**Hand-over note: wood-fired grill cart for terrace kitchens**

I visited a catering dealer who supplies country hotels and steak restaurants. He wants an Argentine grill cart: an open wood and charcoal grill on wheels. One cook burns logs, draws off the embers and cooks over them in front of the guests. He would take 300 a year. It is a premium product, and looks count.

**Cooking**
- Burns 450 mm logs. Embers are raked from the front over at least 1,400 mm of width and must not roll out. Fire bed 700 to 900 mm above the ground.
- Main cooking surface of at least 0.35 m² for 30 kg of food. Its height over the fire bed is set by hand, from 110 mm or less to 350 mm or more, with at most 60 N at the hand. It holds itself in steps of 15 mm or less, at twice the load.
- Joints up to 15 kg and 20 to 100 mm thick, held by the fire at five angles or more, either face to the heat.
- At least six smaller cuts, 5 kg each, hung over the fire.
- 10 kg of dishes kept warm, no higher than 1,700 mm.
- A worktop for 15 kg, and room for 30 kg of wood.

**Site**
- Stands in a 2,400 mm bay and passes a 1,000 mm gate. With the worktop off it fits a goods lift 2,100 mm long.
- At most 280 kg ready to light. Parked on a 10° paved slope, it neither tips nor rolls.
- Outdoors all year, in rain. Food-contact surfaces to EC 1935/2004.
- The owner renews the worn fire lining with goods from a stove shop.

**Our shop**
Lathes, mills, laser, saws, a 1.25 m press brake, tube and wire benders, TIG and spot welding, grinding and polishing. Outside: foundries, forges, platers, enamellers, powder coaters, plastics moulders, and fastener, castor and refractory merchants.

# The design

## What has to be carried

The moving grate weighs about 12.6 kg, so the lift carries 42.6 kg, or 418 N. The cart is estimated at 243 kg. With 30 kg on the grate, 15 kg in the rack, 40 kg on eight hooks, 10 kg of dishes, 15 kg on the table and 30 kg of wood it reaches 383 kg. Shared by three wheels, as castors are chosen, that is 128 kg each, of the 200 kg they are rated for.

Rain, washing and food contact rule out paint, which also burns off near the embers. The structure is bare 304 stainless steel, brushed.

## Four choices that shape the cart

| Need | Chosen | Alternative | Why the alternative loses |
|---|---|---|---|
| Raise 30 kg | Two ropes on one shaft, grate guided on two posts | Lifting screws, 4 mm lead | 305 mm of travel takes 76 turns |
| Shield the steel | Loose 32 mm firebricks | One cast slab | 1,554 x 583 x 32 mm weighs about 57 kg, and a crack scraps all of it |
| Open the front | Door that drops about its lower edge | Lift-out panel | The cook holds 1.55 m of hot sheet with nowhere to put it |
| Hold the joint's angle | Keys in a slotted quadrant | Friction clamp | 15 kg at 414 mm gives 51 Nm at 33°. Two greasy faces at 12.5 mm radius (friction 0.15) need about 14 kN |

## Making embers and keeping them in

Logs burn in a rod basket 565 mm long. Embers fall through 30 mm gaps, and 103 mm is left below for the rake. The hearth is 797 mm above the ground. A fixed lip stands 18 mm above it, to keep embers in with the door open; ash has to be shovelled over the lip.

The door hooks over two pins, lifts 9 mm to release and comes to rest at 93°. Webs under its two rests prop them if it is let fall.

## Lifting over a fire

The shaft is a 30 x 2 mm tube. With 3 mm rope it lifts π × 33 = 104 mm a turn. Twelve ratchet teeth give 8.6 mm steps. The pawl sits outside the right post, and the weight of its handle returns it. With the grate at the bottom, 2.5 turns of rope stay on the shaft. At a friction of 0.15 they leave the stop sleeves about a tenth of the pull; half a turn would leave them six tenths.

At 105 mm radius the knob would take 418 × 16.5 / 105 = 66 N, about 71 N with bearing friction, which is over the limit. A 25 mm shaft would take 56 N there before friction, but bends the rope tighter than ten times its diameter. So the knob stands at 200 mm radius and takes 71 × 105 / 200 = 37 N. Eight loaded hooks, at a dry friction of 0.5, drag with 392 × 0.5 × 15 / 200 = 15 N more. With all the food on the front half, 137 mm off, the guides add 2 × 0.5 × 294 × 137 / 168 × 16.5 / 200 = 20 N: 72 N in all, over the limit. Longer guides and a fixed rail for the hooks have to be worked out; the force with food off centre or meat on the hooks has to be measured.

The cook lowers the grate with one hand on the wheel and one on the pawl. The pawl's handle therefore reaches below the rim and swings to about 28 mm from it, which leaves room for bare knuckles; a gloved hand has to be tried, and the handle lowered if it is tight. The spokes clear the pawl's screw by 3 mm.

The guides are 168 mm long. At a dry friction of 0.5 they cock when the whole load sits 168 / (2 × 0.5) = 168 mm off the posts' line. With the grate's own weight centred, the food may lie 42.6 / 30 × 168 = 239 mm off.

Hooks share the shaft. Eight at 5 kg, with the ropes, give about 59 Nm, or 51 MPa in the tube. They have to be steadied while it turns.

## Hot steel on a cool cart

Stainless steel grows 17 µm per metre and kelvin, so the long hot parts are given room to grow:
- The right guide locates the grate. The left one leaves 9 mm, enough for about 690 K over 768 mm.
- The door has 10 mm of room in its length, enough for about 370 K.
- The firebox's M6 studs stand in 12 mm holes, 640 mm from the middle. The 3 mm each way allows about 275 K.
- The posts stand in feet fixed to the cart, which pass through the firebox floor with 5 mm all round.

## A rack that turns over

The rack's tube stands on a mast, and two keys drop into the quadrant at seven tilts from 33° to 90°. Lifted clear, at 60° or steeper, the rack turns over on the mast. A loose grid drops into eight rows of notches and is held by its weight. The quadrant's stem turns in a socket on the left wall, and an eye screw locks it in a dimple at each quarter turn.

## Materials and processes

| Family | Material | Process at 300 a year | What it asks of the shape |
|---|---|---|---|
| Legs, rails, posts, grate frame | 304 tube and angle, 1.5 to 3 mm | Saw, drill in a jig, TIG weld | Stock sections; liners where a screw would crush a tube |
| Floor, walls, door, shelf, table | 304 sheet, 1.5 to 3 mm | Laser, press brake | Corner reliefs; no fold over 1.25 m, so long edges get welded stock sections |
| Ratchet, pawl, combs, quadrant, lugs | 304 plate, 4 and 6 mm | Laser; all but the ratchet tumbled | Flat profiles |
| Handles, hooks, basket, wheel rim | 304 rod and wire | CNC bending | Few radii; rim in two halves |
| Grate bars, grids | 304 bar | Crop, weld in a jig | Few diameters, even pitch |
| Journals, hub | 304 bar | Turn | Stock diameters |
| Bushes | Phosphor bronze | Turn | Stainless steel galls on itself |
| Knob | Aluminium 6061-T6 | Turn, polish | Plain bore |

Casting the wheel or quadrant would need patterns that 300 a year hardly repay.

**Bought:** 60 split firebricks (229 x 114 x 32 mm, eight of them sawn), four 160 mm swivel castors rated 200 kg, all with brakes that lock wheel and swivel, 7 x 19 rope, swivel hooks, the rack's coil grip, clinch fasteners, all-metal lock nuts and screws.

## Order of assembly

1. Weld the cart with its post feet. Weld the firebox, lower it over the feet and bolt it down.
2. Fit castors and shelf. Lay wall bricks, then floor bricks, then their retainers.
3. Build the lift aside. Stand it in the feet, bolt it below the floor, and swage the ropes with the grate level.
4. Slide in the basket and fit the upper grate. Screw on the door with its corner strips.
5. Add the grate inserts, low grate, quadrant, rack, table and hooks.

## Check against the brief

| Target | Result | Verdict |
|---|---|---|
| 450 mm logs | 541 mm between the basket's end hoops | Met |
| Raking width 1,400 mm | 1,526 mm between the door's pins | Met |
| Embers stay in | 18 mm lip | To be tested |
| Fire bed 700 to 900 mm | 797 mm | Met |
| Surface 0.35 m² | 740 x 548 mm over the bars = 0.41 m²; 30 kg, spread, gives 418 / 4 × 280 / 650 = 45 MPa in the frame's ends | Met |
| Height 110 to 350 mm | 91 to 396 mm | Met |
| Hand force 60 N | 37 N with bearing friction, 37 + 15 = 52 N with eight loaded hooks, 72 N with the food on the front half too | Met with the food centred and the hooks empty; missed at 72 N; off centre and with meat on the hooks to be measured |
| Steps 15 mm, twice the load | 8.6 mm; 13.8 Nm puts 300 N on a 6 mm tooth | Steps met; the hold is to be tested |
| Joints of 15 kg, five angles, both faces | Seven angles, turns over. At 33° a narrow joint then puts 62 × 500 / 4 / 50.3 = 154 MPa in the loose grid's upper 8 mm rod; 304 is sure of about 127 MPa at 200 °C | Angles and faces met, with the limits below; 15 kg needs a thicker rod |
| Joints 20 to 100 mm thick | Clear gaps of 10, 26, 41, 57, 72, 88 and 103 mm between cross rods; in the lowest row the rods interleave. At the notches' 15.5 mm pitch a cut between sizes is loose or pressed by 15.5 / 2 = 8 mm at most; a 31 mm pitch would double that | Met; the hold on a cut between sizes is to be tested |
| Six hung cuts | Eight hooks; 5 kg on each gives 51 MPa in the shaft, 49 × 24 / 12.3 = 96 MPa in the wire | Met |
| 10 kg of warm dishes below 1,700 mm | Rim at 1,512 mm; 32 MPa in the end flanges with all of it on one half | Height and load met; warmth to be measured |
| Worktop 15 kg, wood 30 kg | Table on four 8 mm pins; ribbed shelf | To be tested |
| 2,400 mm bay | About 2,177 mm from the table's edge to a castor swung out | Met |
| 1,000 mm gate | About 930 mm, castors swung out, rack stowed lengthwise | Met |
| 2,100 mm lift | About 1,930 mm, table off, rack upright, a castor swung out | Met |
| 280 kg | 243 kg, estimated | To be weighed |
| 10° slope, no tipping | Tips at about 16°, estimated | To be tested |
| 10° slope, no rolling | All four castors lock, so they need a grip of tan 10° = 0.18 whichever way the cart stands. Two braked wheels on the uphill side would carry only about 19% of the weight (0.5 × (1 - tan 10° / tan 16°)) and need about 0.9. The brakes lock the swivels too, or the cart could swing 2 × 55 = 110 mm downhill on the castors' 55 mm offset | To be tested |
| Rain | Bare stainless steel and a drained floor, but zinc-plated castors and clinch fasteners of 420, which rusts sooner than 304 | To be tested; stainless castors and a better clinch grade to be sought |
| EC 1935/2004 | 304 at the food | To be tested |
| Lining renewed by the owner | Standard bricks, laid dry. The walls are lined one brick length high, 229 mm, so their 24 bricks go in whole, but 8 of the 36 in the hearth have to be sawn | Met in part; may those 8 be sawn, the dealer must say |
| Premium price | | Not costed |

Weak spots, all still open:
- Moving the loaded rack takes both hands and an estimated 200 N. Its grip is 230 mm long, for two gloved hands, and stands 45 mm clear of the grid. The quadrant's slots are flared on their upper side to catch the keys if the rack is let go; a sloped lower side would throw them out. Whether they catch has to be tested with 15 kg.
- Turned over in its lowest slot, the rack clears the low grate by about 9 mm. The small upper grate must be lifted off for the two lowest slots turned over, and lowered for some others. If that doesn't suit the dealer's cooks, its post has to move.
- The rack's grip and the handles of the upper grate, the pawl and the hot door need a glove. They need insulated grips, unless the dealer agrees to gloves. The pawl's handle ends about 97 mm above the firebox walls.

## Not yet proved against rolling away or dropping its load

The brakes on a slope, the pawl at twice the load and the rack let go with 15 kg have to be tested before release. The dealer's word on the 8 sawn bricks is also missing; the model has no hearth of whole bricks only, and one would have to be worked out if he says no.

design.py (build123d, millimetres) builds the pieces and their assembly, and ends with product, the parts list, where each made piece names the folder of its shop programs. Its other words: bodies: what moves as one, the first standing still; joins: how the copies of a body hold; joints: a tree, each at 0 in the pose drawn; stops: copies that meet at the end of a range; couples: gears, screws, belts and cables; followers: pushed along until they touch; cables: drawn only; order: each copy with the way it comes from, and how far; show: about six seconds of the product at work; carries: the load of its use; yearly: how many are made in a year; spec: the ratings, loads, sizes and flows of such a product; turn: leaves its place by turning. Part 1 of 3:

FILE: design.py
"""Argentine wood-fired grill on a cart, in brushed 304 stainless steel."""
from math import acos, atan2, cos, degrees, hypot, radians, sin, sqrt, tan
from build123d import *

# Stock and holes
THIN, SHEET, PLATE, THICK = 1.5, 2, 4, 6
WALL, STRIP = 1.5, 3  # tube wall; flat bar and angle
M6_HOLE, M8_HOLE, CLINCH_HOLE, WASHER_T = 6.6, 9, 8.75, 1.6
PIN_D, PIN_L, PIN_SLOT = 8, 10, 8.4
LINER_D, LINER_WALL, LINER_HOLE, LINER_CHAMFER = 12, 2.5, 12.2, 1  # welded in and dressed, where a screw would crush a tube

# Cart
WIDTH, DEPTH, LEG = 1630, 650, 40
CASTOR_H, CART_TOP = 200, 763
LEG_FOOT = CASTOR_H + THICK
LEG_X, LEG_Y, FRONT = (WIDTH - LEG) / 2, (DEPTH - LEG) / 2, -DEPTH / 2
BAY_X, BAY_Y = WIDTH - 2 * LEG, DEPTH - 2 * LEG
STUD_X, STUD_D, STUD_L, STUD_HOLE, STUD_ACCESS, STUD_WASHER_T = 640, 6, 16, 12, 20, 3  # the firebox is bolted on through wide holes, so that it can grow
GUSSET, GUSSET_FLANGE = 100, 25
SHELF_TOP, SHELF_H, APRON_W, APRON_H, SHELF_BOLT_ZS = 251, 38, 20, 35, (223, 240)
SHELF_L, LEG_LINER_WALL = BAY_X - 2 * WASHER_T, 2  # shim washers and wide liners take up the welded cart's scatter
SLOT_W, SLOT_L, SLOT_PITCH, SLOT_Y = 56, 305, 272, 82
SHELF_RIB, SHELF_RIB_PITCH = 20, 1.5 * SLOT_PITCH
TABLE_L, TABLE_W, TABLE_TOP, TABLE_TIP, TABLE_ROOT = 405, 638, 759, 27, 97
TABLE_X, TABLE_LIFT = -WIDTH / 2 - SHEET, 10
TABLE_PIN_X, TABLE_PIN_ZS = -18, (-26, -74)  # from the table's inner top edge
BRACKET_W, BRACKET_H = 36, 106
OPENER_W, RIVET_HOLE, OPENER_RIVETS = 36, 4.1, [(x, z) for x in (-8, 8) for z in (-7.5, -55)]
PRONGS, PRONG_PITCH = 6, 38

# Castors: plate 100 x 85 with M8 holes at 80 x 60
WHEEL_D, WHEEL_W, TRAIL, FORK_GAP, FORK_T, RACE_D, CROWN_Z = 160, 45, 55, 54, 4, 72, -18
CASTOR_PLATE, CASTOR_HOLES, CASTOR_YAW = (85, 100), (60, 80), 105
AXLE, PEDAL_PIN = (-TRAIL, WHEEL_D / 2 - CASTOR_H), (-72, -28)

# Firebox, lined with split firebrick 229 x 114 x 32
BRICK_L, BRICK_W, BRICK_T, BRICK_GAP = 229, 114, 32, 1.4
BOX_X, RIM, LINING_H = 814, 1005, BRICK_L  # the wall bricks stand whole
END_T = 3  # the end walls bear the clamp rack and the door
BOX_IN = BOX_X - END_T
FLOOR = CART_TOP + SHEET
HEARTH, HEARTH_X, HEARTH_REAR = FLOOR + BRICK_T, 777, DEPTH / 2 - 35
CUT_BRICK, SHORT_BRICK, NOTCHED_BRICK, BRICK_NOTCH = 169, 78, 190, 37
SILL = 30
SILL_TOP = FLOOR + SILL
LIP_H, LIP_SLITS, LIP_SLIT_PITCH = 50, 7, 195  # stands 18 above the hearth, behind the door's lower edge
STRIP_X, STRIP_SCREW_X, STRIP_SCREW_ZS = 781, 796, (820, 895, 970)
RETAINER_L, RETAINER_Y, RETAINER_BOLT_X, CHANNEL_W, CHANNEL_H = 564, 5, 795, 40, 20
DOOR_GAPS, DOOR_BOTTOM, DOOR_TOP = (2, 8), 800, 1003  # located at its left hinge, it has room to grow by 370 K
DOOR_X, DOOR_MID = STRIP_X - sum(DOOR_GAPS) / 2, (DOOR_GAPS[0] - DOOR_GAPS[1]) / 2
DOOR_FLANGE, DOOR_EAR, DOOR_RIB, DOOR_PIN_L, SPLIT_HOLE, BRICK_STOP = 24, 35, 20, 20, 2, 38
HINGE_Y, HINGE_Z, DOOR_LIFT = FRONT + 16, 818, 9
CATCH_Y, CATCH_Z, CATCH_RAMP = FRONT + 13, 955, 16  # near the top, where its notch doesn't weaken the open door
REST_W, REST_OUT, REST_LAP, REST_WEB_H = 24, 40, 25, 27
REST_X = DOOR_X - REST_W / 2 - 2
HANDLE_D, HANDLE_SPAN, HANDLE_Z, HANDLE_R, HANDLE_THREAD = 20, 250, 932, 30, 16
HANDLE_PATH = [(25, 90, HANDLE_R), (HANDLE_SPAN - 2 * HANDLE_R, 90, HANDLE_R), (25, 0, 0)]

# Lift
POST, POST_XS, POST_TOP, SLEEVE = 25, (-50, 756), 1508, 30
GRATE_X, POST_SPAN = sum(POST_XS) / 2, POST_XS[1] - POST_XS[0]
FOOT_BOTTOM, FOOT_TOP, FOOT_BOLT_Z, FOOT_ROOM = 700, 802, 711, 40  # the feet stand in the cart and pass through the floor
FOOT_PLATE, FOOT_OFFSET = (47, 70), BAY_X / 2 - POST_XS[1]
BEARER_XS = (-430, POST_XS[0] + FOOT_OFFSET + LEG / 2, 380)  # cross rails under the bricks
TOP_BAR_Z, CAP_REACH, CAP_BOLT_GAP = 1472.5, 58, 39
WARMER_W, WARMER_D, WARMER_H, WARMER_SLOTS, WARMER_PITCH = 775, 520, 27, 28, 26
SHAFT_D, SHAFT_Z, JOURNAL_D, JOURNAL_PLAY, SHOULDER = 30, 1400, 14, 0.2, 3
SHAFT_L = POST_SPAN - POST - 5  # between the shoulders
JOURNAL_LS, SPIGOT_L = (27, 60), 15
BUSH_D, BUSH_FLANGE_D, BUSH_FLANGE = 18, 22, 2  # the shaft's shoulders keep the bushes in
ROPE_D, ROPE_HOLE, ROPE_ANCHOR, ROPE_EXIT, ROPE_TURNS = 3, 3.5, 293, 336, 3.5  # from the shaft's middle
ROPE_MOUTH, EYE_D, EYE_MOUTH = 6, 8, 10.4  # countersunk where the rope bends over an edge
RATCHET_X, TEETH, TIP_R, ROOT_R, TOOTH_ANGLE = POST_XS[1] + 14, 12, 51, 42, 40
HUB_D, HUB_L, HUB_PIN_D, HUB_PIN_AT = 50, 25, 5, 8
HUB_X = RATCHET_X + THICK
JOURNAL_PIN_AT = HUB_X + HUB_PIN_AT - GRATE_X - SHAFT_L / 2
RIM_R, RIM_D, RIM_X, SPOKE_D, SPOKE_X, KNOB_ANGLE = 200, 16, 813, 12, 794, 155  # the spokes pass over the pawl's screw
RIM_PATH, NOTCH_D, NOTCH_DEPTH, NOTCH_PITCH = [(0, 180, RIM_R)], 12, 1.5, 6
NOTCH_ANGLES = [NOTCH_PITCH * (i + 0.5) - 90 for i in range(180 // NOTCH_PITCH)]
KNOB_NOTCH_ANGLES = [a for a in NOTCH_ANGLES if abs(a) > NOTCH_PITCH]
DISH = degrees(atan2(RIM_X - SPOKE_X, RIM_R - HUB_D / 2))
SPOKE_L = hypot(RIM_X - SPOKE_X, RIM_R - HUB_D / 2) - RIM_D / 2
KNOB_L, KNOB_D, KNOB_NECK, SPINDLE_D, HEAD_D, HEAD_H = 52, 32, 15, 10, 14, 3
PAWL_Z, PAWL_BUSH_D, PAWL_SWING, PAWL_TAIL, PAWL_PIN_R = SHAFT_Z - 66, 10, 18, 22, 32
PAWL_PIN_ANGLE = PAWL_SWING + 90 - degrees(acos((POST + PIN_D) / 2 / PAWL_PIN_R))
PAWL_HOLE, PAWL_ROD_D, PAWL_PATH = 6.2, 10, [(206, 90, 15), (30, 90, 15), (28, 90, 15), (15, 0, 0)]

# Grates
BAR_D, BAR_L, BAR_PITCH = 8, 548, 22
FLOAT_W, GROWTH = 40, 9  # the right guide locates the grate; the left one is wide, so that the hot frame can grow
FRAME_LEFT, FRAME_RIGHT = POST_XS[0] + POST / 2 + GROWTH + WALL, POST_XS[1] - SLEEVE / 2
FRAME_X, GRATE_W, GRATE_D, GRATE_Z, ANGLE = (FRAME_LEFT + FRAME_RIGHT) / 2, FRAME_RIGHT - FRAME_LEFT, 560, 967, 30
CARRIER, CARRIER_L, INSERT_BARS = 15, 378, 17
GUIDE_H, LUG, LUG_EYE = 108, 45, 11
GUIDE_TOP, GUIDE_BOTTOM = GRATE_Z + GUIDE_H, GRATE_Z - 60  # runs on below the frame, against cocking under a load to the front or rear
LIFT_DOWN, LIFT_UP = FOOT_TOP - GUIDE_BOTTOM, 200
SIDE_W, SIDE_H = 20, 25
LOW_X, LOW_W, LOW_TOP, LOW_BARS = -540, 374, 968, 15
LOW_LEG_D, LOW_LEG_R, LOW_LEG_TOP, LOW_SPLAY = 12, 24, 300, 15
LOW_LEG_L = (LOW_TOP - SIDE_H - HEARTH - (LOW_LEG_R + LOW_LEG_D / 2) * (1 - sin(radians(LOW_SPLAY))) - LOW_LEG_D * sin(radians(LOW_SPLAY))) / cos(radians(LOW_SPLAY))
LOW_LEG_PATH = [(LOW_LEG_L, 90 - LOW_SPLAY, LOW_LEG_R), (LOW_LEG_TOP, 90 - LOW_SPLAY, LOW_LEG_R), (LOW_LEG_L, 0, 0)]
UPPER_W, UPPER_TOP, UPPER_BARS, UPPER_SLEEVE_Z = 205, 1378, 7, 1370
UPPER_SLEEVE_H, UPPER_FALL = 26, 2.5  # it falls to the rear, away from the cook
HEEL_L = 100  # bears on the post below the short sleeve, so that this can't cock
UPPER_ROD_D, UPPER_HANDLE_Y, UPPER_PATH = 10, -75, [(28, 90, 15), (132, 0, 0)]

# Ember basket
CAGE_D, CAGE_R, RIBS, RIB_PITCH = 10, 20, 13, 40
BASKET_X, BASKET_W, BASKET_Y = -186, 200, (BAR_L + STRIP) / 2
BASKET_BOTTOM, BASKET_TOP, BASKET_NOTCH = 905, 1198, 55
CAGE_ROD_Z = BASKET_TOP - CAGE_R
HOOP_LEG, RIB_LEG = CAGE_ROD_Z - HEARTH, CAGE_ROD_Z - CAGE_D / 2 - BASKET_BOTTOM - CAGE_R
HOOP_PATH, RIB_PATH = ([(leg, 90, CAGE_R), (BASKET_W - 2 * CAGE_R, 90, CAGE_R), (leg, 0, 0)] for leg in (HOOP_LEG, RIB_LEG))
STUB_X, STUB_Y, STUB_BOTTOM, STUB_TOP = BASKET_X + (BASKET_W + CAGE_D + POST) / 2, -RIB_PITCH, 1095, 1429
STAY_Z, STAY_PLAY, STAY_PRONG = GUIDE_TOP + LIFT_UP + 5, 1, 8  # a fork round the left post, above the guide's travel
UPPER_X = STUB_X - (SLEEVE + UPPER_W) / 2

# Hooks
HOOK_D, HOOK_R, HOOK_SLANT, HOOK_YAW, HOOK_POINT, HOOK_LAND = 5, 21, 27, 22, 8, 0.4
HOOK_PATH = [(10, 180, HOOK_R), (74, -180, 17), (22, 0, 0)]
HOOK_TIP = (HOOK_PATH[0][0] - HOOK_PATH[1][0] + HOOK_PATH[2][0], 2 * (HOOK_R + HOOK_PATH[1][2]))
S_HOOK_XS, SWIVEL_HOOKS = (165, 323, 513, 631), {94: 60, 231: 0, 445: 100, 618: 0}  # x: turn of the swivel
SQUARE_HOOKS = (618, 631)

# Clamp rack; on the rack x runs up the spine from the pivot, and z stands off the grid
SOCKET, SOCKET_BOTTOM, SOCKET_TOP, CLAMP_Z = 60, 871, 1012, 992  # a stock tube, standing off the wall on its pad
PAD_W, PAD_BOTTOM, PAD_TOP = 100, 772, 999  # spreads the rack's moment over the wall
STEM_D, STEM_PLAY, STEM_BUSH_D, STEM_TOP = 25, 0.5, 30, SOCKET_TOP + BUSH_FLANGE
STEM_END, STEM_CHAMFER, DIMPLE_D, DIMPLE_DEPTH = SOCKET_BOTTOM - 3, 3, 6.5, 4  # the eye screw enters a dimple at each quarter turn
CLAMP_W, CLAMP_H, CLAMP_GAP = 50, 16, 1  # a tapped block in the socket holds the eye screw close to the stem, so that it can't bend
CLAMP_T = (SOCKET - STEM_D) / 2 - STRIP - CLAMP_GAP
STEM_X, RACK_YAW, RACK_TILT = -BOX_X - THICK - SOCKET / 2, -17, 50
CHEEK_GAP, BLOCK_L, BLOCK_H, PIVOT_X, PIVOT_Z = 35, 36, 25, 37, 1042
QUADRANT_R, INDEX_SLOTS = 135, {33: 105, 41.5: 105, 50: 105, 60: 105, 70: 112, 80: 120, 90: 128}  # tilt: slot floor; the lowest two are raised, so that the turned combs clear the low grate
BOSS, BOSS_L, PIVOT_HOLE, MAST_D, MAST_END = 25, CHEEK_GAP - 1, 8.2, 20, 270
STOP_D, STOP_R, KEY_PLAY, SPINE_W, SPINE_H = 12, 70, 0.8, 8, 16
KEY_HOLD, SLOT_FLARE = 14, 20  # beyond the hold a slot's upper side slopes away, to catch the keys of a rack let go
TUBE_D, TUBE_START, TUBE_END, KEY_L, KEY_W, RACK_LIFT = 25, INDEX_SLOTS[RACK_TILT], 283, 28, 18, 50
GRID_W, GRID_START, GRID_END, GRID_BAR, GRID_ROD = 496, 148, 680, 10, 6
GRID_MID, GRID_L = (GRID_START + GRID_END) / 2, GRID_END - GRID_START
GRID_FACE = TUBE_D / 2 + GRID_BAR
SPINE_Y = sqrt((TUBE_D / 2) ** 2 - (GRID_FACE - SPINE_H) ** 2) + SPINE_W / 2
LONG_RODS, LONG_PITCH, LOOSE_PITCH, CROSS_PITCH, CROSS_START = 8, 70, 69.7, 82, 207
COMB_W, COMB_T, COMB_ENDS, COMB_PITCH, COMB_Y, HANGER_D = 34, PLATE, (5, 161.5), 15.5, 55, 8
HANGER_HEAD_D, HANGER_L = 12, GRID_W + 2 * (COMB_T + 1 + HEAD_H)  # its heads tie the upper combs together
HANGER_XS, HANGER_Z = (145, 583), GRID_FACE + 2 * GRID_ROD + 0.5 + HANGER_D / 2
GRIP_D, GRIP_L, GRIP_ROD, GRIP_PATH = 24, 230, 10, [(42, 90, 15), (115, 0, 0)]  # for two gloved hands

ON_FLOOR = (Align.CENTER, Align.CENTER, Align.MIN)
ALONG_X, ALONG_Y, ALONG_Z = Plane.YZ, Plane.ZX, Plane.XY


def polar(r, angle):
    return r * cos(radians(angle)), r * sin(radians(angle))


def row(count, pitch, middle=0):
    return [middle + (i - (count - 1) / 2) * pitch for i in range(count)]


def rod(along, d, length, wall=0):
    """Round bar or tube, centred on the origin."""
    with BuildPart() as stock:
        with BuildSketch(along):
            Circle(d / 2)
            if wall:
                Circle(d / 2 - wall, mode=Mode.SUBTRACT)
        extrude(amount=length / 2, both=True)
    return stock.part


def bar(along, w, h, length, wall=0):
    """Flat bar or box tube, centred on the origin."""
    with BuildPart() as stock:
        with BuildSketch(along):
            if wall:
                RectangleRounded(w, h, wall + 1)
                RectangleRounded(w - 2 * wall, h - 2 * wall, 1, mode=Mode.SUBTRACT)
            else:
                Rectangle(w, h)
        extrude(amount=length / 2, both=True)
    return stock.part


def angle_bar(w, h, wall, length, mitred=False):
    with BuildPart() as stock:
        with BuildSketch(ALONG_X):
            Polygon((0, 0), (w, 0), (w, wall), (wall, wall), (wall, h), (0, h), align=None)
        extrude(amount=length / 2, both=True)
        if mitred:
            with BuildSketch():
                Trapezoid(length, w, 45, align=(Align.CENTER, Align.MIN))
            extrude(amount=h, mode=Mode.INTERSECT)
    return stock.part


def folded(plane, points, t, start, end):
    """Sheet folded along the mid-line `points`, inside radius t, from start to end off the plane."""
    with BuildPart() as sheet:
        with BuildSketch(plane.offset(start)):
            with BuildLine():
                FilletPolyline(*points, radius=1.5 * t)
            trace(line_width=t)
        extrude(amount=end - start)
    return sheet.part


def wire(d, path):
    """Rod bent in the xy plane from the origin along +x; path: (straight, bend angle, radius)."""
    with BuildPart() as bent:
        with BuildLine():
            at, heading = Vector(), Vector(1, 0)
            for straight, angle, radius in path:
                if straight:
                    at = Line(at, at + heading * straight) @ 1
                if angle:
                    arc = JernArc(at, heading, radius, angle)
                    at, heading = arc @ 1, arc % 1
        with BuildSketch(ALONG_X):
            Circle(d / 2)
        sweep()
    return bent.part


def turned(profile):
    """A solid of revolution about z from corners (radius, z) or (radius, z, radius of the arc that leads there)."""
    with BuildPart() as piece:
        with BuildSketch(Plane.XZ):
            with BuildLine():
                for start, end in zip(profile, profile[1:] + profile[:1]):
                    RadiusArc(start[:2], end[:2], -end[2]) if len(end) > 2 else Line(start[:2], end)
            make_face()
        revolve(axis=Axis.Z)
    return piece.part


def drilled(piece, plane, d, centres, both=True):
    with BuildPart() as holed:
        add(piece)
        with BuildSketch(plane):
            with Locations(*centres):
                Circle(d / 2)
        extrude(amount=WIDTH, both=both, mode=Mode.SUBTRACT)
    return holed.part


def liner(length, wall=LINER_WALL):
    with BuildPart() as tube:
        add(rod(ALONG_Z, LINER_D, length, wall))
        chamfer(tube.edges().filter_by(GeomType.CIRCLE).group_by(SortBy.RADIUS)[-1], LINER_CHAMFER)
    return tube.part


# ---- Cart ----
def make_leg():
    tube = Pos(0, 0, (LEG_FOOT + CART_TOP) / 2) * bar(ALONG_Z, LEG, LEG, CART_TOP - LEG_FOOT, WALL)
    return drilled(tube, Plane.YZ, LINER_HOLE, [(0, z) for z in SHELF_BOLT_ZS])


def make_leg_liner():
    return liner(LEG, LEG_LINER_WALL)


def make_opener_leg():
    return drilled(make_leg(), Plane.XZ, RIVET_HOLE, [(x, CART_TOP + z) for x, z in OPENER_RIVETS], both=False)


def make_long_rail():
    studs = [(x, 0) for x in row(2, 2 * STUD_X)]
    return drilled(drilled(bar(ALONG_X, LEG, LEG, BAY_X, WALL), Plane.XY, STUD_HOLE, studs), -Plane.XY, STUD_ACCESS, studs, both=False)


def make_cross_rail():
    return bar(ALONG_Y, LEG, LEG, BAY_Y, WALL)


def make_castor_plate():
    with BuildPart() as plate:
        with BuildSketch():
            RectangleRounded(CASTOR_PLATE[0] + 3, CASTOR_PLATE[1] + 6, 6)
            with GridLocations(*CASTOR_HOLES, 2, 2):
                Circle(M8_HOLE / 2, mode=Mode.SUBTRACT)
            Circle(4, mode=Mode.SUBTRACT)  # drains the leg
        extrude(amount=THICK)
    return plate.part


def make_gusset():
    mid, blunt = SHEET / 2, 10
    with BuildPart() as gusset:
        for plane, ends in ((Plane.XZ, (-GUSSET, -5)), (Plane.YZ, (5, GUSSET))):
            add(folded(plane, [(mid, GUSSET_FLANGE), (mid, mid), (GUSSET, mid)], SHEET, *ends))
        with BuildSketch():
            Polygon((GUSSET, blunt), (GUSSET, GUSSET), (blunt, GUSSET), align=None)
        extrude(amount=SHEET, mode=Mode.SUBTRACT)
    return gusset.part


def make_shelf():
    x, z = (SHELF_L - THIN) / 2, -THIN / 2
    with BuildPart() as shelf:
        add(folded(Plane.XZ, [(-x, -SHELF_H), (-x, z), (x, z), (x, -SHELF_H)], THIN, FRONT, -FRONT))
        with BuildSketch():
            with Locations(*[(x, -SLOT_Y) for x in row(6, SLOT_PITCH)], *[(x, SLOT_Y) for x in row(5, SLOT_PITCH)]):
                RectangleRounded(SLOT_W, SLOT_L, 20)
        extrude(amount=-THIN, mode=Mode.SUBTRACT)
    return drilled(shelf.part, Plane.YZ, CLINCH_HOLE, [(y, z - SHELF_TOP) for y in (-LEG_Y, LEG_Y) for z in SHELF_BOLT_ZS])


def make_shelf_apron():  # welded on, as the fold would be longer than the brake
    return angle_bar(APRON_W, APRON_H, SHEET, SHELF_L - 4 * THIN)


def make_shelf_rib():
    return bar(ALONG_Y, SHELF_RIB, SHELF_RIB, DEPTH - 2 * APRON_W, WALL)

def make_table():
    y, z, relief = (TABLE_W - THIN) / 2, -THIN / 2, 2 * THIN + 1
    with BuildPart() as table:
        add(folded(Plane.YZ, [(-y, -TABLE_ROOT), (-y, z), (y, z), (y, -TABLE_ROOT)], THIN, relief - TABLE_L, -relief))
        add(folded(Plane.XZ, [(-z - TABLE_L, -TABLE_TIP), (-z - TABLE_L, z), (z, z), (z, -TABLE_TIP)], THIN, relief - TABLE_W / 2, TABLE_W / 2 - relief))
        with BuildSketch(Plane.XZ):
            Polygon((relief - TABLE_L, -TABLE_TIP), (relief - TABLE_L, -TABLE_ROOT), (-48, -TABLE_ROOT), align=None)
            with Locations(*[(-348 + 80 * i, -20 - 15 * i) for i in range(4)]):
                Circle(8.5)
            with BuildLine():  # window
                FilletPolyline((-37, -13), (-37, -61), (-190, -30), (-190, -13), radius=7, close=True)
            make_face()
            with Locations((-57, -75)):
                Rectangle(2, 24)
            for pin_z in TABLE_PIN_ZS:  # hooks for the bracket's pins
                with Locations((TABLE_PIN_X, pin_z - TABLE_LIFT / 2)):
                    SlotCenterToCenter(TABLE_LIFT, PIN_SLOT, rotation=90)
                with Locations((0, pin_z - TABLE_LIFT)):
                    Rectangle(-2 * TABLE_PIN_X, PIN_SLOT)
        extrude(amount=TABLE_W, both=True, mode=Mode.SUBTRACT)
    return table.part


def make_table_bracket():  # its pins carry the table
    mid = SHEET / 2
    with BuildPart() as bracket:
        add(folded(Plane.XY, [(-BRACKET_W, mid), (-mid, mid), (-mid, 30)], SHEET, -BRACKET_H / 2, BRACKET_H / 2))
        fillet(bracket.edges().filter_by(Axis.Y).group_by(Axis.X)[0], 8)
    return bracket.part


def make_pin():
    return rod(ALONG_Z, PIN_D, PIN_L)

def make_bottle_opener():
    y, nose = -THIN / 2, -22
    with BuildPart() as opener:
        add(folded(Plane.YZ, [(y, 0), (y, -18), (nose, -18), (y, -46), (y, -62)], THIN, -OPENER_W / 2, OPENER_W / 2))
        with BuildSketch(Plane((0, (y + nose) / 2, -32), (1, 0, 0), (0, -28, nose - y))):
            SlotOverall(27, 14)
        extrude(amount=THIN, both=True, mode=Mode.SUBTRACT)
    return drilled(opener.part, Plane.XZ, RIVET_HOLE + 0.2, OPENER_RIVETS)


def make_tool_rack():
    mid, half = STRIP / 2, (PRONGS - 1) * PRONG_PITCH / 2 + 5
    with BuildPart() as rack:
        add(folded(Plane.XZ, [(mid, 30), (mid, mid), (31, mid), (43, 14)], STRIP, -half, half))
        with BuildSketch():
            with Locations(*[(46, y) for y in row(PRONGS - 1, PRONG_PITCH)]):
                RectangleRounded(60, PRONG_PITCH - 10, 6)
        extrude(amount=20, mode=Mode.SUBTRACT)
    return rack.part


# ---- Firebox ----
def make_floor():
    with BuildPart() as floor:
        with BuildSketch():
            Rectangle(2 * BOX_X, DEPTH)
            with Locations(*[(x, 0) for x in POST_XS]):
                RectangleRounded(FOOT_ROOM, FOOT_ROOM, 6, mode=Mode.SUBTRACT)
            with GridLocations(2 * STUD_X, 2 * LEG_Y, 2, 2):
                Circle(STUD_D / 2, mode=Mode.SUBTRACT)
            with Locations(FLOOR_BRICKS[0]):
                Circle(6, mode=Mode.SUBTRACT)  # drain, under a brick far from the fire
        extrude(amount=SHEET)
    return floor.part


def make_sill():  # a tube, as the fold would be longer than the brake
    return bar(ALONG_X, SILL, SILL, 2 * BOX_IN, WALL)


def make_ember_lip():  # slit, so that its hot edge doesn't buckle
    with BuildPart() as lip:
        with BuildSketch(Plane.XZ):
            Rectangle(2 * (STRIP_X - 1), LIP_H, align=(Align.CENTER, Align.MIN))
            with Locations(*[(x, LIP_H) for x in row(LIP_SLITS, LIP_SLIT_PITCH)]):
                SlotOverall(2 * (LIP_H - SILL), SHEET, rotation=90, mode=Mode.SUBTRACT)
        extrude(amount=-SHEET)
    return lip.part


def make_rear_wall():
    return bar(ALONG_X, SHEET, LINING_H, 2 * BOX_IN)


def make_end_wall_right():
    x, y, top, relief = BOX_X - END_T / 2, FRONT + SHEET + END_T / 2, RIM - SHEET - END_T / 2, 1.5 * END_T + 1.5
    with BuildPart() as wall:
        add(folded(Plane.XZ, [(x, FLOOR), (x, top), (STRIP_X + 3, top)], END_T, FRONT, -y - relief))
        add(folded(Plane.XY, [(STRIP_X + 6, y), (x, y), (x, 0)], END_T, SILL_TOP, top - relief))  # this flange stands on the sill and is welded to it
        with Locations((BOX_IN, FRONT, FLOOR)):  # closes the sill's end
            Box(END_T, SILL, SILL - END_T, align=Align.MIN)
    screwed = drilled(wall.part, Plane.XZ, CLINCH_HOLE, [(STRIP_SCREW_X, z) for z in STRIP_SCREW_ZS])
    return drilled(screwed, Plane.XY, CLINCH_HOLE, [(RETAINER_BOLT_X, RETAINER_Y)])


def make_end_wall_left():
    return make_end_wall_right().mirror(Plane.YZ)


def make_end_retainer():
    lip, z = HEARTH_X - RETAINER_BOLT_X - 0.5, SHEET / 2
    cap = folded(Plane.XZ, [(BOX_IN - RETAINER_BOLT_X, z), (lip, z), (lip, -22)], SHEET, -RETAINER_L / 2, RETAINER_L / 2)
    return drilled(cap, Plane.XY, M6_HOLE, [(0, 0)])


def make_rear_retainer():  # a stock channel, as the folds would be longer than the brake
    with BuildPart() as channel:
        with BuildSketch(ALONG_X):
            Rectangle(CHANNEL_W, CHANNEL_H, align=(Align.CENTER, Align.MIN))
            with Locations((0, SHEET)):
                Rectangle(CHANNEL_W - 2 * SHEET, CHANNEL_H, align=(Align.CENTER, Align.MIN), mode=Mode.SUBTRACT)
        extrude(amount=HEARTH_X - 2, both=True)
    return channel.part


def make_corner_strip_right():
    x, y = STRIP_X + SHEET / 2, FRONT + SHEET / 2
    with BuildPart() as strip:
        add(folded(Plane.XY, [(BOX_X, y), (x, y), (x, FRONT + BRICK_STOP)], SHEET, SILL_TOP, RIM))
        with BuildSketch(Plane.YZ.offset(STRIP_X)):  # parts the hinge lug from the catch flange
            with Locations((FRONT, 863)):
                Rectangle(100, 62)
        extrude(amount=3 * SHEET + 1, mode=Mode.SUBTRACT)
        with BuildSketch(Plane.YZ.offset(STRIP_X)):
            with Locations((HINGE_Y, HINGE_Z), (CATCH_Y, CATCH_Z)):
                Circle(PIN_SLOT / 2)
        extrude(amount=SHEET, mode=Mode.SUBTRACT)
    return drilled(strip.part, Plane.XZ, M6_HOLE, [(STRIP_SCREW_X, z) for z in STRIP_SCREW_ZS])


def make_corner_strip_left():
    return make_corner_strip_right().mirror(Plane.YZ)


def make_door_pin():
    return rod(ALONG_Z, PIN_D, DOOR_PIN_L)


def make_locating_pin():
    return drilled(make_door_pin(), Plane.YZ, SPLIT_HOLE, [(0, 0)])


def make_door_rest():
    with BuildPart() as rest:
        with BuildSketch(), Locations((0, REST_LAP)):
            RectangleRounded(REST_W, REST_OUT + REST_LAP, 3, align=(Align.CENTER, Align.MAX))
        extrude(amount=PLATE)
    return rest.part


def make_rest_web():  # props the rest against the sill, so that a dropped door doesn't bend it
    tip = PLATE - REST_OUT
    with BuildPart() as web:
        with BuildSketch(Plane.YZ):
            Polygon((0, 0), (tip, 0), (tip, -PLATE), (-PLATE, -REST_WEB_H), (0, -REST_WEB_H), align=None)
        extrude(amount=PLATE / 2, both=True)
    return web.part


def make_door():
    x, y, back = DOOR_X - SHEET / 2, FRONT + SHEET / 2, FRONT + DOOR_EAR
    r, tip, ear, edge, bottom = PIN_SLOT / 2, 5, back - CATCH_Y, FRONT + DOOR_FLANGE - CATCH_Y, DOOR_BOTTOM - CATCH_Z
    with BuildPart() as door:
        add(folded(Plane.XY, [(-x, back), (-x, y), (x, y), (x, back)], SHEET, DOOR_BOTTOM, DOOR_TOP))
        with BuildSketch(Plane.YZ):
            with Locations((HINGE_Y, HINGE_Z - DOOR_LIFT / 2)):
                SlotCenterToCenter(DOOR_LIFT, PIN_SLOT, rotation=90)
            with Locations((CATCH_Y, CATCH_Z)):  # hook that rides up the catch pin and drops over it
                Circle(r)
                Polygon((-r, 0), (-r, -15), (edge, -15), (edge, bottom), (ear, bottom), (ear, (ear - tip) * tan(radians(CATCH_RAMP)) - 1),
                        (tip, -1), (r, -1), (r, 0), align=None)
        extrude(amount=DOOR_X, both=True, mode=Mode.SUBTRACT)
    return drilled(door.part, Plane.XZ, M8_HOLE, [(x, HANDLE_Z) for x in row(2, HANDLE_SPAN)])


def make_door_rib():  # welded on, as the fold would be longer than the brake
    return bar(ALONG_X, DOOR_RIB, STRIP, 2 * (DOOR_X - 10))


def make_door_handle():
    with BuildPart() as tapped:
        add(wire(HANDLE_D, HANDLE_PATH))
        with BuildSketch(Plane.YZ):
            with Locations((0, 0), (HANDLE_SPAN, 0)):
                Circle(4)  # M8
        extrude(amount=HANDLE_THREAD, mode=Mode.SUBTRACT)
        for y in (0, HANDLE_SPAN):
            add(Pos(0, y) * Rot(0, 90, 0) * turned([(0, 0), (3.4, 0), (3.4, HANDLE_THREAD + 4), (0, HANDLE_THREAD + 6)]), mode=Mode.SUBTRACT)
    return tapped.part


def make_brick(length, notch=0):  # bought sawn to size
    with BuildPart() as brick:
        Box(length, BRICK_W, BRICK_T)
        if notch:
            with Locations(((length - notch) / 2, 0)):
                Box(notch, notch, BRICK_T, mode=Mode.SUBTRACT)
    return brick.part


# ---- Lift ----
def make_post_foot():
    tube = Pos(0, 0, (FOOT_BOTTOM + FOOT_TOP) / 2) * bar(ALONG_Z, SLEEVE, SLEEVE, FOOT_TOP - FOOT_BOTTOM, SHEET)
    return drilled(tube, Plane.XZ, M6_HOLE, [(0, FOOT_BOLT_Z)])


def make_foot_plate():  # two tie each foot to a cross rail; the upper one closes the floor's hole
    with BuildPart() as plate:
        with BuildSketch() as outline:
            with Locations((FOOT_OFFSET, 0)):
                Rectangle(*FOOT_PLATE, align=(Align.MAX, Align.CENTER))
            fillet(outline.vertices().group_by(Axis.X)[0], 6)
            RectangleRounded(SLEEVE + 0.4, SLEEVE + 0.4, SHEET + 1, mode=Mode.SUBTRACT)
        extrude(amount=PLATE)
    return plate.part


def make_foot_liner():  # fills the foot's bore
    return liner(SLEEVE - 2 * SHEET - 0.4)


def make_cap_liner():
    return liner(POST)


def make_post_left():
    tube = Pos(0, 0, (FOOT_BOTTOM + POST_TOP) / 2) * bar(ALONG_Z, POST, POST, POST_TOP - FOOT_BOTTOM, SHEET)
    return drilled(drilled(tube, Plane.XZ, LINER_HOLE, [(0, FOOT_BOLT_Z), (0, TOP_BAR_Z)]), Plane.YZ, BUSH_D, [(0, SHAFT_Z)])


def make_post_right():
    screwed = drilled(make_post_left(), Plane.YZ, PAWL_HOLE, [(0, PAWL_Z)])
    return drilled(screwed, Plane.YZ, PAWL_BUSH_D, [(0, PAWL_Z)], both=False)


def make_lift_stop():
    return bar(ALONG_Z, 14, THICK, 16)


def make_top_bar():
    return drilled(bar(ALONG_X, POST, POST, POST_SPAN - POST, SHEET), Plane.XZ, LINER_HOLE, [(x, 0) for x in row(2, POST_SPAN - 2 * CAP_BOLT_GAP)])


def make_corner_cap():
    y, top, half = (POST + SHEET) / 2, POST_TOP - TOP_BAR_Z + 1.5 * SHEET, POST / 2
    with BuildPart() as cap:
        add(folded(Plane.YZ, [(-y, -half), (-y, top), (y, top), (y, -half)], SHEET, -half, CAP_REACH))
        with BuildSketch(Plane.XZ):
            with Locations((half, half - 1)):
                RectangleRounded(100, 100, 2, align=(Align.MIN, Align.MIN))
        extrude(amount=POST, both=True, mode=Mode.SUBTRACT)
    return drilled(cap.part, Plane.XZ, M6_HOLE, [(0, 0), (CAP_BOLT_GAP, 0)])


def make_warming_rack():
    x, y, z, relief = (WARMER_W - THIN) / 2, (WARMER_D - THIN) / 2, THIN / 2, 1.5 * THIN + 1
    with BuildPart() as rack:
        add(folded(Plane.YZ, [(-y, WARMER_H), (-y, z), (y, z), (y, WARMER_H)], THIN, relief - x, x - relief))
        add(folded(Plane.XZ, [(-x, WARMER_H), (-x, z), (x, z), (x, WARMER_H)], THIN, relief - y, y - relief))
        with BuildSketch():
            with GridLocations(WARMER_PITCH, 255, WARMER_SLOTS, 2):
                SlotOverall(205, 14, rotation=90)
        extrude(amount=THIN, mode=Mode.SUBTRACT)
    return rack.part


def make_shaft_tube():
    with BuildPart() as tube:
        add(rod(ALONG_X, SHAFT_D, SHAFT_L - 2 * SHOULDER, SHEET))
        with Locations(Plane.XZ.offset(SHAFT_D / 2)), GridLocations(2 * ROPE_ANCHOR, 0, 2, 1):
            CounterSinkHole(ROPE_HOLE / 2, ROPE_MOUTH / 2, counter_sink_angle=90)
    return tube.part


def journal_profile(length):
    r, spigot, back = (JOURNAL_D - JOURNAL_PLAY) / 2, SHAFT_D / 2 - SHEET - 0.15, -SHOULDER - SPIGOT_L
    return [(0, length), (r - 1, length), (r, length - 1), (r, 0), (SHAFT_D / 2, 0), (SHAFT_D / 2, -SHOULDER),
            (spigot, -SHOULDER), (spigot, back + 1), (spigot - 1, back), (0, back)]


def make_idle_journal():
    return turned(journal_profile(JOURNAL_LS[0]))


def make_drive_journal():
    length = JOURNAL_LS[1]
    centre_hole = [(0, length - 2), (1.15, length)]
    return drilled(turned(centre_hole + journal_profile(length)[1:]), Plane.YZ, HUB_PIN_D, [(0, JOURNAL_PIN_AT)])


def bush_profile(bore, d, length, flange_d, flange, tail=0):
    back = [(d / 2, -flange), (d / 2, -flange - tail)] if tail else []
    return [(bore / 2, length), (d / 2 - 0.5, length), (d / 2, length - 0.5), (d / 2, 0), (flange_d / 2, 0), (flange_d / 2, -flange), *back, (bore / 2, -flange - tail)]


SHAFT_BUSH = bush_profile(JOURNAL_D, BUSH_D + 0.05, POST, BUSH_FLANGE_D, BUSH_FLANGE)
PAWL_BUSH = bush_profile(PAWL_HOLE, PAWL_BUSH_D - 0.3, POST - SHEET + 0.1, 16, 1.1, THICK + 0.6)  # clamped on the post's far wall
STEM_BUSH = bush_profile(STEM_D + STEM_PLAY, STEM_BUSH_D - 0.2, THICK, BLOCK_L, BUSH_FLANGE)
HUB = [(JOURNAL_D / 2, HUB_L), (HUB_D / 2 - 2, HUB_L), (HUB_D / 2, HUB_L - 2), (HUB_D / 2, 0), (JOURNAL_D / 2, 0)]
KNOB = [(SPINDLE_D / 2 + 0.1, 0), (KNOB_NECK / 2, 0), (KNOB_NECK / 2, -14), (KNOB_D / 2 - 1, -39, 46), (KNOB_D / 2, -43, -9),
        (KNOB_D / 2 - 9, -KNOB_L, -9), (SPINDLE_D / 2 + 0.1, -KNOB_L)]
SPINDLE_L = RIM_D + KNOB_L + 0.6 + HEAD_H


def make_shaft_bush():
    return turned(SHAFT_BUSH)


def make_pawl_bush():
    return turned(PAWL_BUSH)


def make_hub():
    return drilled(turned(HUB), Plane.YZ, HUB_PIN_D, [(0, HUB_PIN_AT)])


def make_knob_spindle():
    with BuildPart() as spindle:
        add(wire(SPINDLE_D, [(SPINDLE_L, 0, 0)]))
        add(Pos(SPINDLE_L - HEAD_H / 2, 0) * rod(ALONG_X, HEAD_D, HEAD_H))
    return spindle.part


def make_rim_half(angles=NOTCH_ANGLES):  # two halves butt welded, as the rolls can't close so tight a hoop
    with BuildPart() as rim:
        add(wire(RIM_D, RIM_PATH))
        with Locations(*[Pos(0, RIM_R, (RIM_D + NOTCH_D) / 2 - NOTCH_DEPTH) * Rot(0, 0, a) * Pos(RIM_R, 0) for a in angles]):  # finger notches
            Cylinder(NOTCH_D / 2, RIM_D, rotation=(0, 90, 0), mode=Mode.SUBTRACT)
    return rim.part


def make_knob_rim_half():
    return drilled(make_rim_half(KNOB_NOTCH_ANGLES), Plane.XY, SPINDLE_D + 0.1, [(RIM_R, RIM_R)])


def make_spoke():
    with BuildPart() as spoke:
        add(Pos((SPOKE_L - SPOKE_D) / 2, 0) * rod(ALONG_X, SPOKE_D, SPOKE_L + SPOKE_D))
        split(bisect_by=Plane.YZ.rotated((0, DISH, 0)))
    return spoke.part


def make_knob():
    return turned(KNOB)


def make_ratchet():
    with BuildPart() as ratchet:
        with BuildSketch():
            steps = [TOOTH_ANGLE - 90 + 360 / TEETH * i for i in range(TEETH)]
            Polygon(*[p for a in steps for p in (polar(ROOT_R, a), polar(TIP_R, a), polar(TIP_R, a + 3))], align=None)
            Circle(JOURNAL_D / 2 + 0.1, mode=Mode.SUBTRACT)
        extrude(amount=THICK)
    return ratchet.part


def make_pawl():  # the handle's weight keeps it in the teeth
    """About its pivot; x is the product's y."""
    nose = [Vector(polar(r, TOOTH_ANGLE - 91.2)) + Vector(0, SHAFT_Z - PAWL_Z) for r in (ROOT_R + 0.8, TIP_R + 1)]
    heel, tail = polar(PAWL_PIN_R, PAWL_PIN_ANGLE - 90), polar(50, -90 - PAWL_TAIL)
    with BuildPart() as pawl:
        with BuildSketch():
            Polygon((0, 0), (12, -2), nose[1], nose[0], (7, 6), align=None)
            Circle(11)
            for end, width in ((heel, 14), (tail, 18)):
                SlotCenterPoint((end[0] / 2, end[1] / 2), end, width)
            Circle(PAWL_BUSH_D / 2, mode=Mode.SUBTRACT)
        extrude(amount=THICK)
    return pawl.part


def make_pawl_handle():
    return wire(PAWL_ROD_D, PAWL_PATH)


# ---- Grates ----
def make_frame_rail():
    return angle_bar(ANGLE, ANGLE, STRIP, GRATE_W, mitred=True)


def make_frame_end():
    return angle_bar(ANGLE, ANGLE, STRIP, GRATE_D, mitred=True)


def make_guide():
    return bar(ALONG_Z, SLEEVE, SLEEVE, GUIDE_TOP - GUIDE_BOTTOM, WALL)


def make_floating_guide():
    return bar(ALONG_Z, FLOAT_W, SLEEVE, GUIDE_TOP - GUIDE_BOTTOM, WALL)


def rope_lug_blank():
    with BuildPart() as lug:
        with BuildSketch(Plane.XZ) as outline:
            Rectangle(LUG, LUG, align=(Align.MIN, Align.MAX))
            fillet(outline.vertices().group_by(Axis.X)[-1], 4)
            with Locations((LUG / 2, -LUG_EYE)):
                Circle(EYE_D / 2, mode=Mode.SUBTRACT)
                Rectangle(4, LUG, align=(Align.CENTER, Align.MAX), mode=Mode.SUBTRACT)
        extrude(amount=PLATE / 2, both=True)
    return lug.part


def make_rope_lug():
    with BuildPart() as lug:
        add(rope_lug_blank())
        with Locations(*[Plane((LUG / 2, y * PLATE / 2, -LUG_EYE), z_dir=(0, y, 0)) for y in SIDES]):
            CounterSinkHole(EYE_D / 2, EYE_MOUTH / 2, counter_sink_angle=90)
    return lug.part


def make_carrier():
    return bar(ALONG_X, CARRIER, CARRIER, CARRIER_L, WALL)


def make_grate_bar():
    return rod(ALONG_Y, BAR_D, BAR_L)


def make_grate_side():
    return bar(ALONG_Y, SIDE_H, SIDE_W, BAR_L, WALL)


def make_low_rail():
    return bar(ALONG_X, STRIP, SIDE_H, LOW_W)


def make_upper_rail():
    return bar(ALONG_X, STRIP, SIDE_H, UPPER_W)


def make_low_leg():
    return wire(LOW_LEG_D, LOW_LEG_PATH)

def make_upper_sleeve():
    return drilled(bar(ALONG_Z, SLEEVE, SLEEVE, UPPER_SLEEVE_H, SHEET), Plane.YZ, M6_HOLE, [(0, 0)], both=False)


def make_sleeve_heel():
    return angle_bar(POST, POST, SHEET, HEEL_L)


def make_upper_handle():
    return wire(UPPER_ROD_D, UPPER_PATH)


def make_s_hook():
    x, y = HOOK_TIP
    with BuildPart() as hook:
        add(wire(HOOK_D, HOOK_PATH))
        with BuildSketch(Plane.XZ.offset(-y)) as bevel:  # ground point
            Polygon((x, HOOK_LAND / 2), (x, HOOK_D), (x - 20, HOOK_D), (x - 20, HOOK_LAND / 2 + 20 * tan(radians(HOOK_POINT))), align=None)
            mirror(bevel.sketch_local, Plane.XZ)
        extrude(amount=HOOK_D, both=True, mode=Mode.SUBTRACT)
    return hook.part


# ---- Ember basket ----
def make_basket_hoop():
    return wire(CAGE_D, HOOP_PATH)


def make_basket_rib():
    return wire(CAGE_D, RIB_PATH)

def make_basket_rod():
    return rod(ALONG_Y, CAGE_D, 2 * BASKET_Y - CAGE_D)


def make_basket_back():
    x, y = (BASKET_W + CAGE_D + SHEET) / 2, -(CAGE_D + SHEET) / 2
    return folded(Plane.XY, [(-x, 14), (-x, y), (x, y), (x, 14)], SHEET, BASKET_BOTTOM, CAGE_ROD_Z - CAGE_D)


def make_basket_front():
    x, y, top = (BASKET_W + CAGE_D + SHEET) / 2, -(CAGE_D + SHEET) / 2, BASKET_TOP + 6
    low, edge = top - BASKET_NOTCH, 1.5 * SHEET + 1 - x
    with BuildPart() as front:
        add(folded(Plane.XY, [(-x, 14), (-x, y), (x, y), (x, 14)], SHEET, BASKET_BOTTOM, top))
        with BuildSketch(Plane.XZ) as notch:
            Polygon((-2 * x, low - 26), (edge, low - 26), (edge, low), (-6, low), (BASKET_NOTCH - 6, top), (-2 * x, top), align=None)
            fillet(notch.vertices().sort_by_distance((edge, low))[0], 18)
        extrude(amount=20, both=True, mode=Mode.SUBTRACT)
    return front.part


def make_stub_post():
    return bar(ALONG_Z, POST, POST, STUB_TOP - STUB_BOTTOM, SHEET)


def make_basket_stay():  # the basket can't tip or walk, yet slides out to the front
    """About the left post."""
    inner, root, near = POST / 2 + STAY_PLAY, STUB_X + POST / 2 - POST_XS[0], STUB_Y - POST / 2
    outer, back = inner + STAY_PRONG, -inner - 10
    with BuildPart() as stay:
        with BuildSketch() as outline:
            Polygon((root, near), (root + 14, near), (outer, back), (outer, 20), (-outer, 20), (-outer, back), (root, back), align=None)
            with Locations((0, -inner)):
                RectangleRounded(2 * inner, 60, 2, align=(Align.CENTER, Align.MIN), mode=Mode.SUBTRACT)
            fillet(outline.vertices().group_by(Axis.Y)[-1], 3)
        extrude(amount=THICK)
    return stay.part


# ---- Clamp rack ----
def make_socket_pad():
    return bar(ALONG_Z, THICK, PAD_W, PAD_TOP - PAD_BOTTOM)


def make_socket():
    tube = Pos(0, 0, (SOCKET_BOTTOM + SOCKET_TOP) / 2) * bar(ALONG_Z, SOCKET, SOCKET, SOCKET_TOP - SOCKET_BOTTOM - 2 * THICK, STRIP)
    return drilled(tube, -Plane.YZ, M6_HOLE, [(0, -CLAMP_Z)], both=False)


def make_clamp_block():  # tapped M6
    return drilled(bar(ALONG_X, CLAMP_W, CLAMP_H, CLAMP_T), Plane.YZ, 6, [(0, 0)])


def make_socket_plate():
    with BuildPart() as plate:
        with BuildSketch():
            RectangleRounded(SOCKET, SOCKET, STRIP + 1)
            Circle(STEM_BUSH_D / 2, mode=Mode.SUBTRACT)
        extrude(amount=THICK)
    return plate.part


def make_stem_bush():
    return turned(STEM_BUSH)


def make_stem():  # passes through its block and is welded on top, in the chamfer
    r, dimple = STEM_D / 2, DIMPLE_D / 2
    with BuildPart() as stem:
        with Locations((0, 0, STEM_END)):
            Cylinder(r, STEM_TOP + BLOCK_H - STEM_END, align=ON_FLOOR)
        chamfer(stem.edges().filter_by(GeomType.CIRCLE), STEM_CHAMFER)
        for turn in range(0, 360, 90):
            add(Pos(0, 0, CLAMP_Z) * Rot(0, 0, turn) * TO_RIGHT * turned([(0, r), (0, r - DIMPLE_DEPTH - 0.6 * dimple), (dimple, r - DIMPLE_DEPTH), (dimple, r)]), mode=Mode.SUBTRACT)
    return stem.part


def make_stem_block():
    return drilled(bar(ALONG_X, CHEEK_GAP, BLOCK_H, BLOCK_L), Plane.XY, STEM_D, [(0, 0)])


def make_cheek():
    """About the pivot."""
    back, bottom, top = -47, -23, 160
    with BuildPart() as cheek:
        with BuildSketch() as outline:
            with BuildLine():
                arc = RadiusArc((130, 36), polar(QUADRANT_R, 55), -QUADRANT_R)
                Polyline(arc @ 1, (-12, top), (back, top), (back, bottom), (130, bottom), arc @ 0)
            make_face()
            fillet(outline.vertices().group_by(Axis.Y)[0] + outline.vertices().group_by(Axis.Y)[-1], 5)
            for tilt, floor in INDEX_SLOTS.items():
                with Locations(Rot(0, 0, tilt) * Pos(floor, 0)):
                    Rectangle(60, THICK + KEY_PLAY, align=(Align.MIN, Align.CENTER), mode=Mode.SUBTRACT)
                    Polygon((KEY_HOLD, 0), (60, 0), (60, (THICK + KEY_PLAY) / 2 + (60 - KEY_HOLD) * tan(radians(SLOT_FLARE))),
                            (KEY_HOLD, (THICK + KEY_PLAY) / 2), align=None, mode=Mode.SUBTRACT)
            Circle(PIN_SLOT / 2, mode=Mode.SUBTRACT)
        extrude(amount=PLATE / 2, both=True)
    return cheek.part


def make_tilt_stop():
    return rod(ALONG_Y, STOP_D, CHEEK_GAP)


def make_pivot_boss():
    return drilled(bar(ALONG_Y, BOSS, BOSS, BOSS_L), Plane.XZ, PIVOT_HOLE, [(0, 0)])


def make_mast():
    return rod(ALONG_X, MAST_D, MAST_END - BOSS / 2)


def make_rack_tube():
    return rod(ALONG_X, TUBE_D, TUBE_END - TUBE_START, SHEET)


def make_index_key():
    return bar(ALONG_X, KEY_W, THICK, KEY_L)


def make_grid_bar():
    return bar(ALONG_Y, GRID_BAR, GRID_BAR, GRID_W)


def make_spine():  # two bars on edge carry the meat to the tube, as rods alone would bend
    return bar(ALONG_X, SPINE_W, SPINE_H, GRID_L - 2 * GRID_BAR)


def make_grid_rod():
    return rod(ALONG_X, GRID_ROD, GRID_L - 2 * GRID_BAR)


def make_loose_rod():
    return rod(ALONG_X, GRID_ROD, GRID_L + 8)


def make_cross_rod():
    return rod(ALONG_Y, GRID_ROD, GRID_W)


def make_hanger_rod():
    with BuildPart() as hanger:
        add(rod(ALONG_Z, HANGER_D, HANGER_L))
        with Locations(*[(0, 0, z) for z in row(2, HANGER_L - HEAD_H)]):
            Cylinder(HANGER_HEAD_D / 2, HEAD_H)
    return hanger.part


def make_upper_comb():
    """x = 0 is the middle of a hanger rod that lies in a notch."""
    tip = 13
    with BuildPart() as comb:
        with BuildSketch(Plane.XZ) as outline:
            with Locations((tip, COMB_ENDS[0])):
                Rectangle(COMB_W, COMB_ENDS[1] - COMB_ENDS[0], align=(Align.MAX, Align.MIN))
            with Locations(*[(tip, HANGER_Z + i * COMB_PITCH) for i in range(8)]):
                SlotOverall(2 * tip + HANGER_D, HANGER_D + 0.6, mode=Mode.SUBTRACT)
            fillet(outline.vertices().group_by(Axis.X)[0] + outline.vertices().group_by(Axis.X)[-1], 3)
        extrude(amount=COMB_T / 2, both=True)
    return comb.part


def make_lower_comb():
    with BuildPart() as comb:
        add(make_upper_comb())
        with Locations((GRID_START - HANGER_XS[0], 0, GRID_FACE + 0.1)):  # seat for the grid's end bar
            Box(COMB_W, COMB_W, COMB_W, align=(Align.MIN, Align.CENTER, Align.MAX), mode=Mode.SUBTRACT)
    return comb.part


def make_grip_leg():
    return wire(GRIP_ROD, GRIP_PATH)


# ---- Bought parts ----
def make_button_screw(d, length):  # ISO 7380
    return turned([(0, 0.55 * d), (0.36 * d, 0.55 * d), (0.79 * d, 0.22 * d), (0.875 * d, 0.08 * d), (0.875 * d, 0), (d / 2, 0), (d / 2, -length), (0, -length)])


def make_cap_screw(length):  # ISO 4762 M6
    with BuildPart() as screw:
        add(turned([(0, 6), (4.5, 6), (5, 5.4), (5, 0), (3, 0), (3, -length), (0, -length)]))
        with BuildSketch(Plane.XY.offset(6)):
            RegularPolygon(2.5, 6, major_radius=False)
        extrude(amount=-3.3, mode=Mode.SUBTRACT)
    return screw.part


def make_clinch_stud():  # its head lies flush under the bricks
    return turned([(0, 0), (STUD_D / 2, 0), (STUD_D / 2, STUD_L - 0.6), (STUD_D / 2 - 0.6, STUD_L), (0, STUD_L)])


def make_nut(d, flats, height):
    with BuildPart() as nut:
        with BuildSketch():
            RegularPolygon(flats / 2, 6, major_radius=False)
            Circle(d / 2, mode=Mode.SUBTRACT)
        extrude(amount=height)
    return nut.part


def make_hex_bolt():  # ISO 4017 M6 x 10
    with BuildPart() as bolt:
        add(make_nut(6, 10, 4))
        add(Pos(0, 0, -3) * rod(ALONG_Z, 6, 14))
    return bolt.part


def make_washer(d, outside, t=WASHER_T):  # ISO 7089, or the heavy DIN 7349
    return turned([(d / 2 + 0.2, 0), (outside / 2, 0), (outside / 2, t), (d / 2 + 0.2, t)])


def make_split_pin():  # ISO 1234 2 x 16, opened; about the middle of its hole
    with BuildPart() as pin:
        Cylinder(0.87, PIN_D + 2)
        with Locations((0, 0, PIN_D / 2 + 2.1)):
            Torus(1.3, 0.5, rotation=(0, 90, 0))
        for side, leg in ((-1, 6.5), (1, 9)):
            with Locations(Pos(0, 0, -PIN_D / 2 - 0.7) * Rot(side * 120, 0, 0)):
                Box(1.4, 0.8, leg, align=ON_FLOOR)
    return pin.part


def make_clinch_nut():
    return turned([(3, -0.9), (CLINCH_HOLE / 2, -0.9), (CLINCH_HOLE / 2, 0), (5.5, 0), (5.5, 4), (3, 4)])


def make_blind_rivet():  # ISO 15983 4 x 8, as set, in one with its mandrel
    grip = THIN + WALL
    return turned([(0, 1.7), (1.2, 1.7), (4.2, 0.6), (4.2, 0), (2, 0), (2, -grip), (2.9, -grip), (2.9, -grip - 2), (2, -grip - 5.6), (0, -grip - 5.6)])


def make_eye_screw(length):
    """M6; its tip is the origin."""
    with BuildPart() as screw:
        Cylinder(3, length + 3, align=ON_FLOOR)
        with Locations((0, 0, length + 13)):
            Torus(11, 2.4, rotation=(90, 0, 0))
    return screw.part


def make_spring_pin():
    return rod(ALONG_X, HUB_PIN_D, HUB_D, 1)


def make_ferrule(d, length):
    return rod(ALONG_Z, d, length, (d - ROPE_D) / 2)


def make_spring_grip():
    turns = [(GRIP_D / 2 - 5 * (2 * z / GRIP_L) ** 2 - i % 2, z) for i, z in enumerate(row(115, GRIP_L / 114))]
    return turned([(GRIP_ROD / 2 + 0.1, -GRIP_L / 2), *turns, (GRIP_ROD / 2 + 0.1, GRIP_L / 2)])


ON_HOOK_BEND = Rot(90, 0, 0) * Rot(0, 0, 90 + HOOK_SLANT) * Pos(-HOOK_PATH[0][0], -HOOK_R)
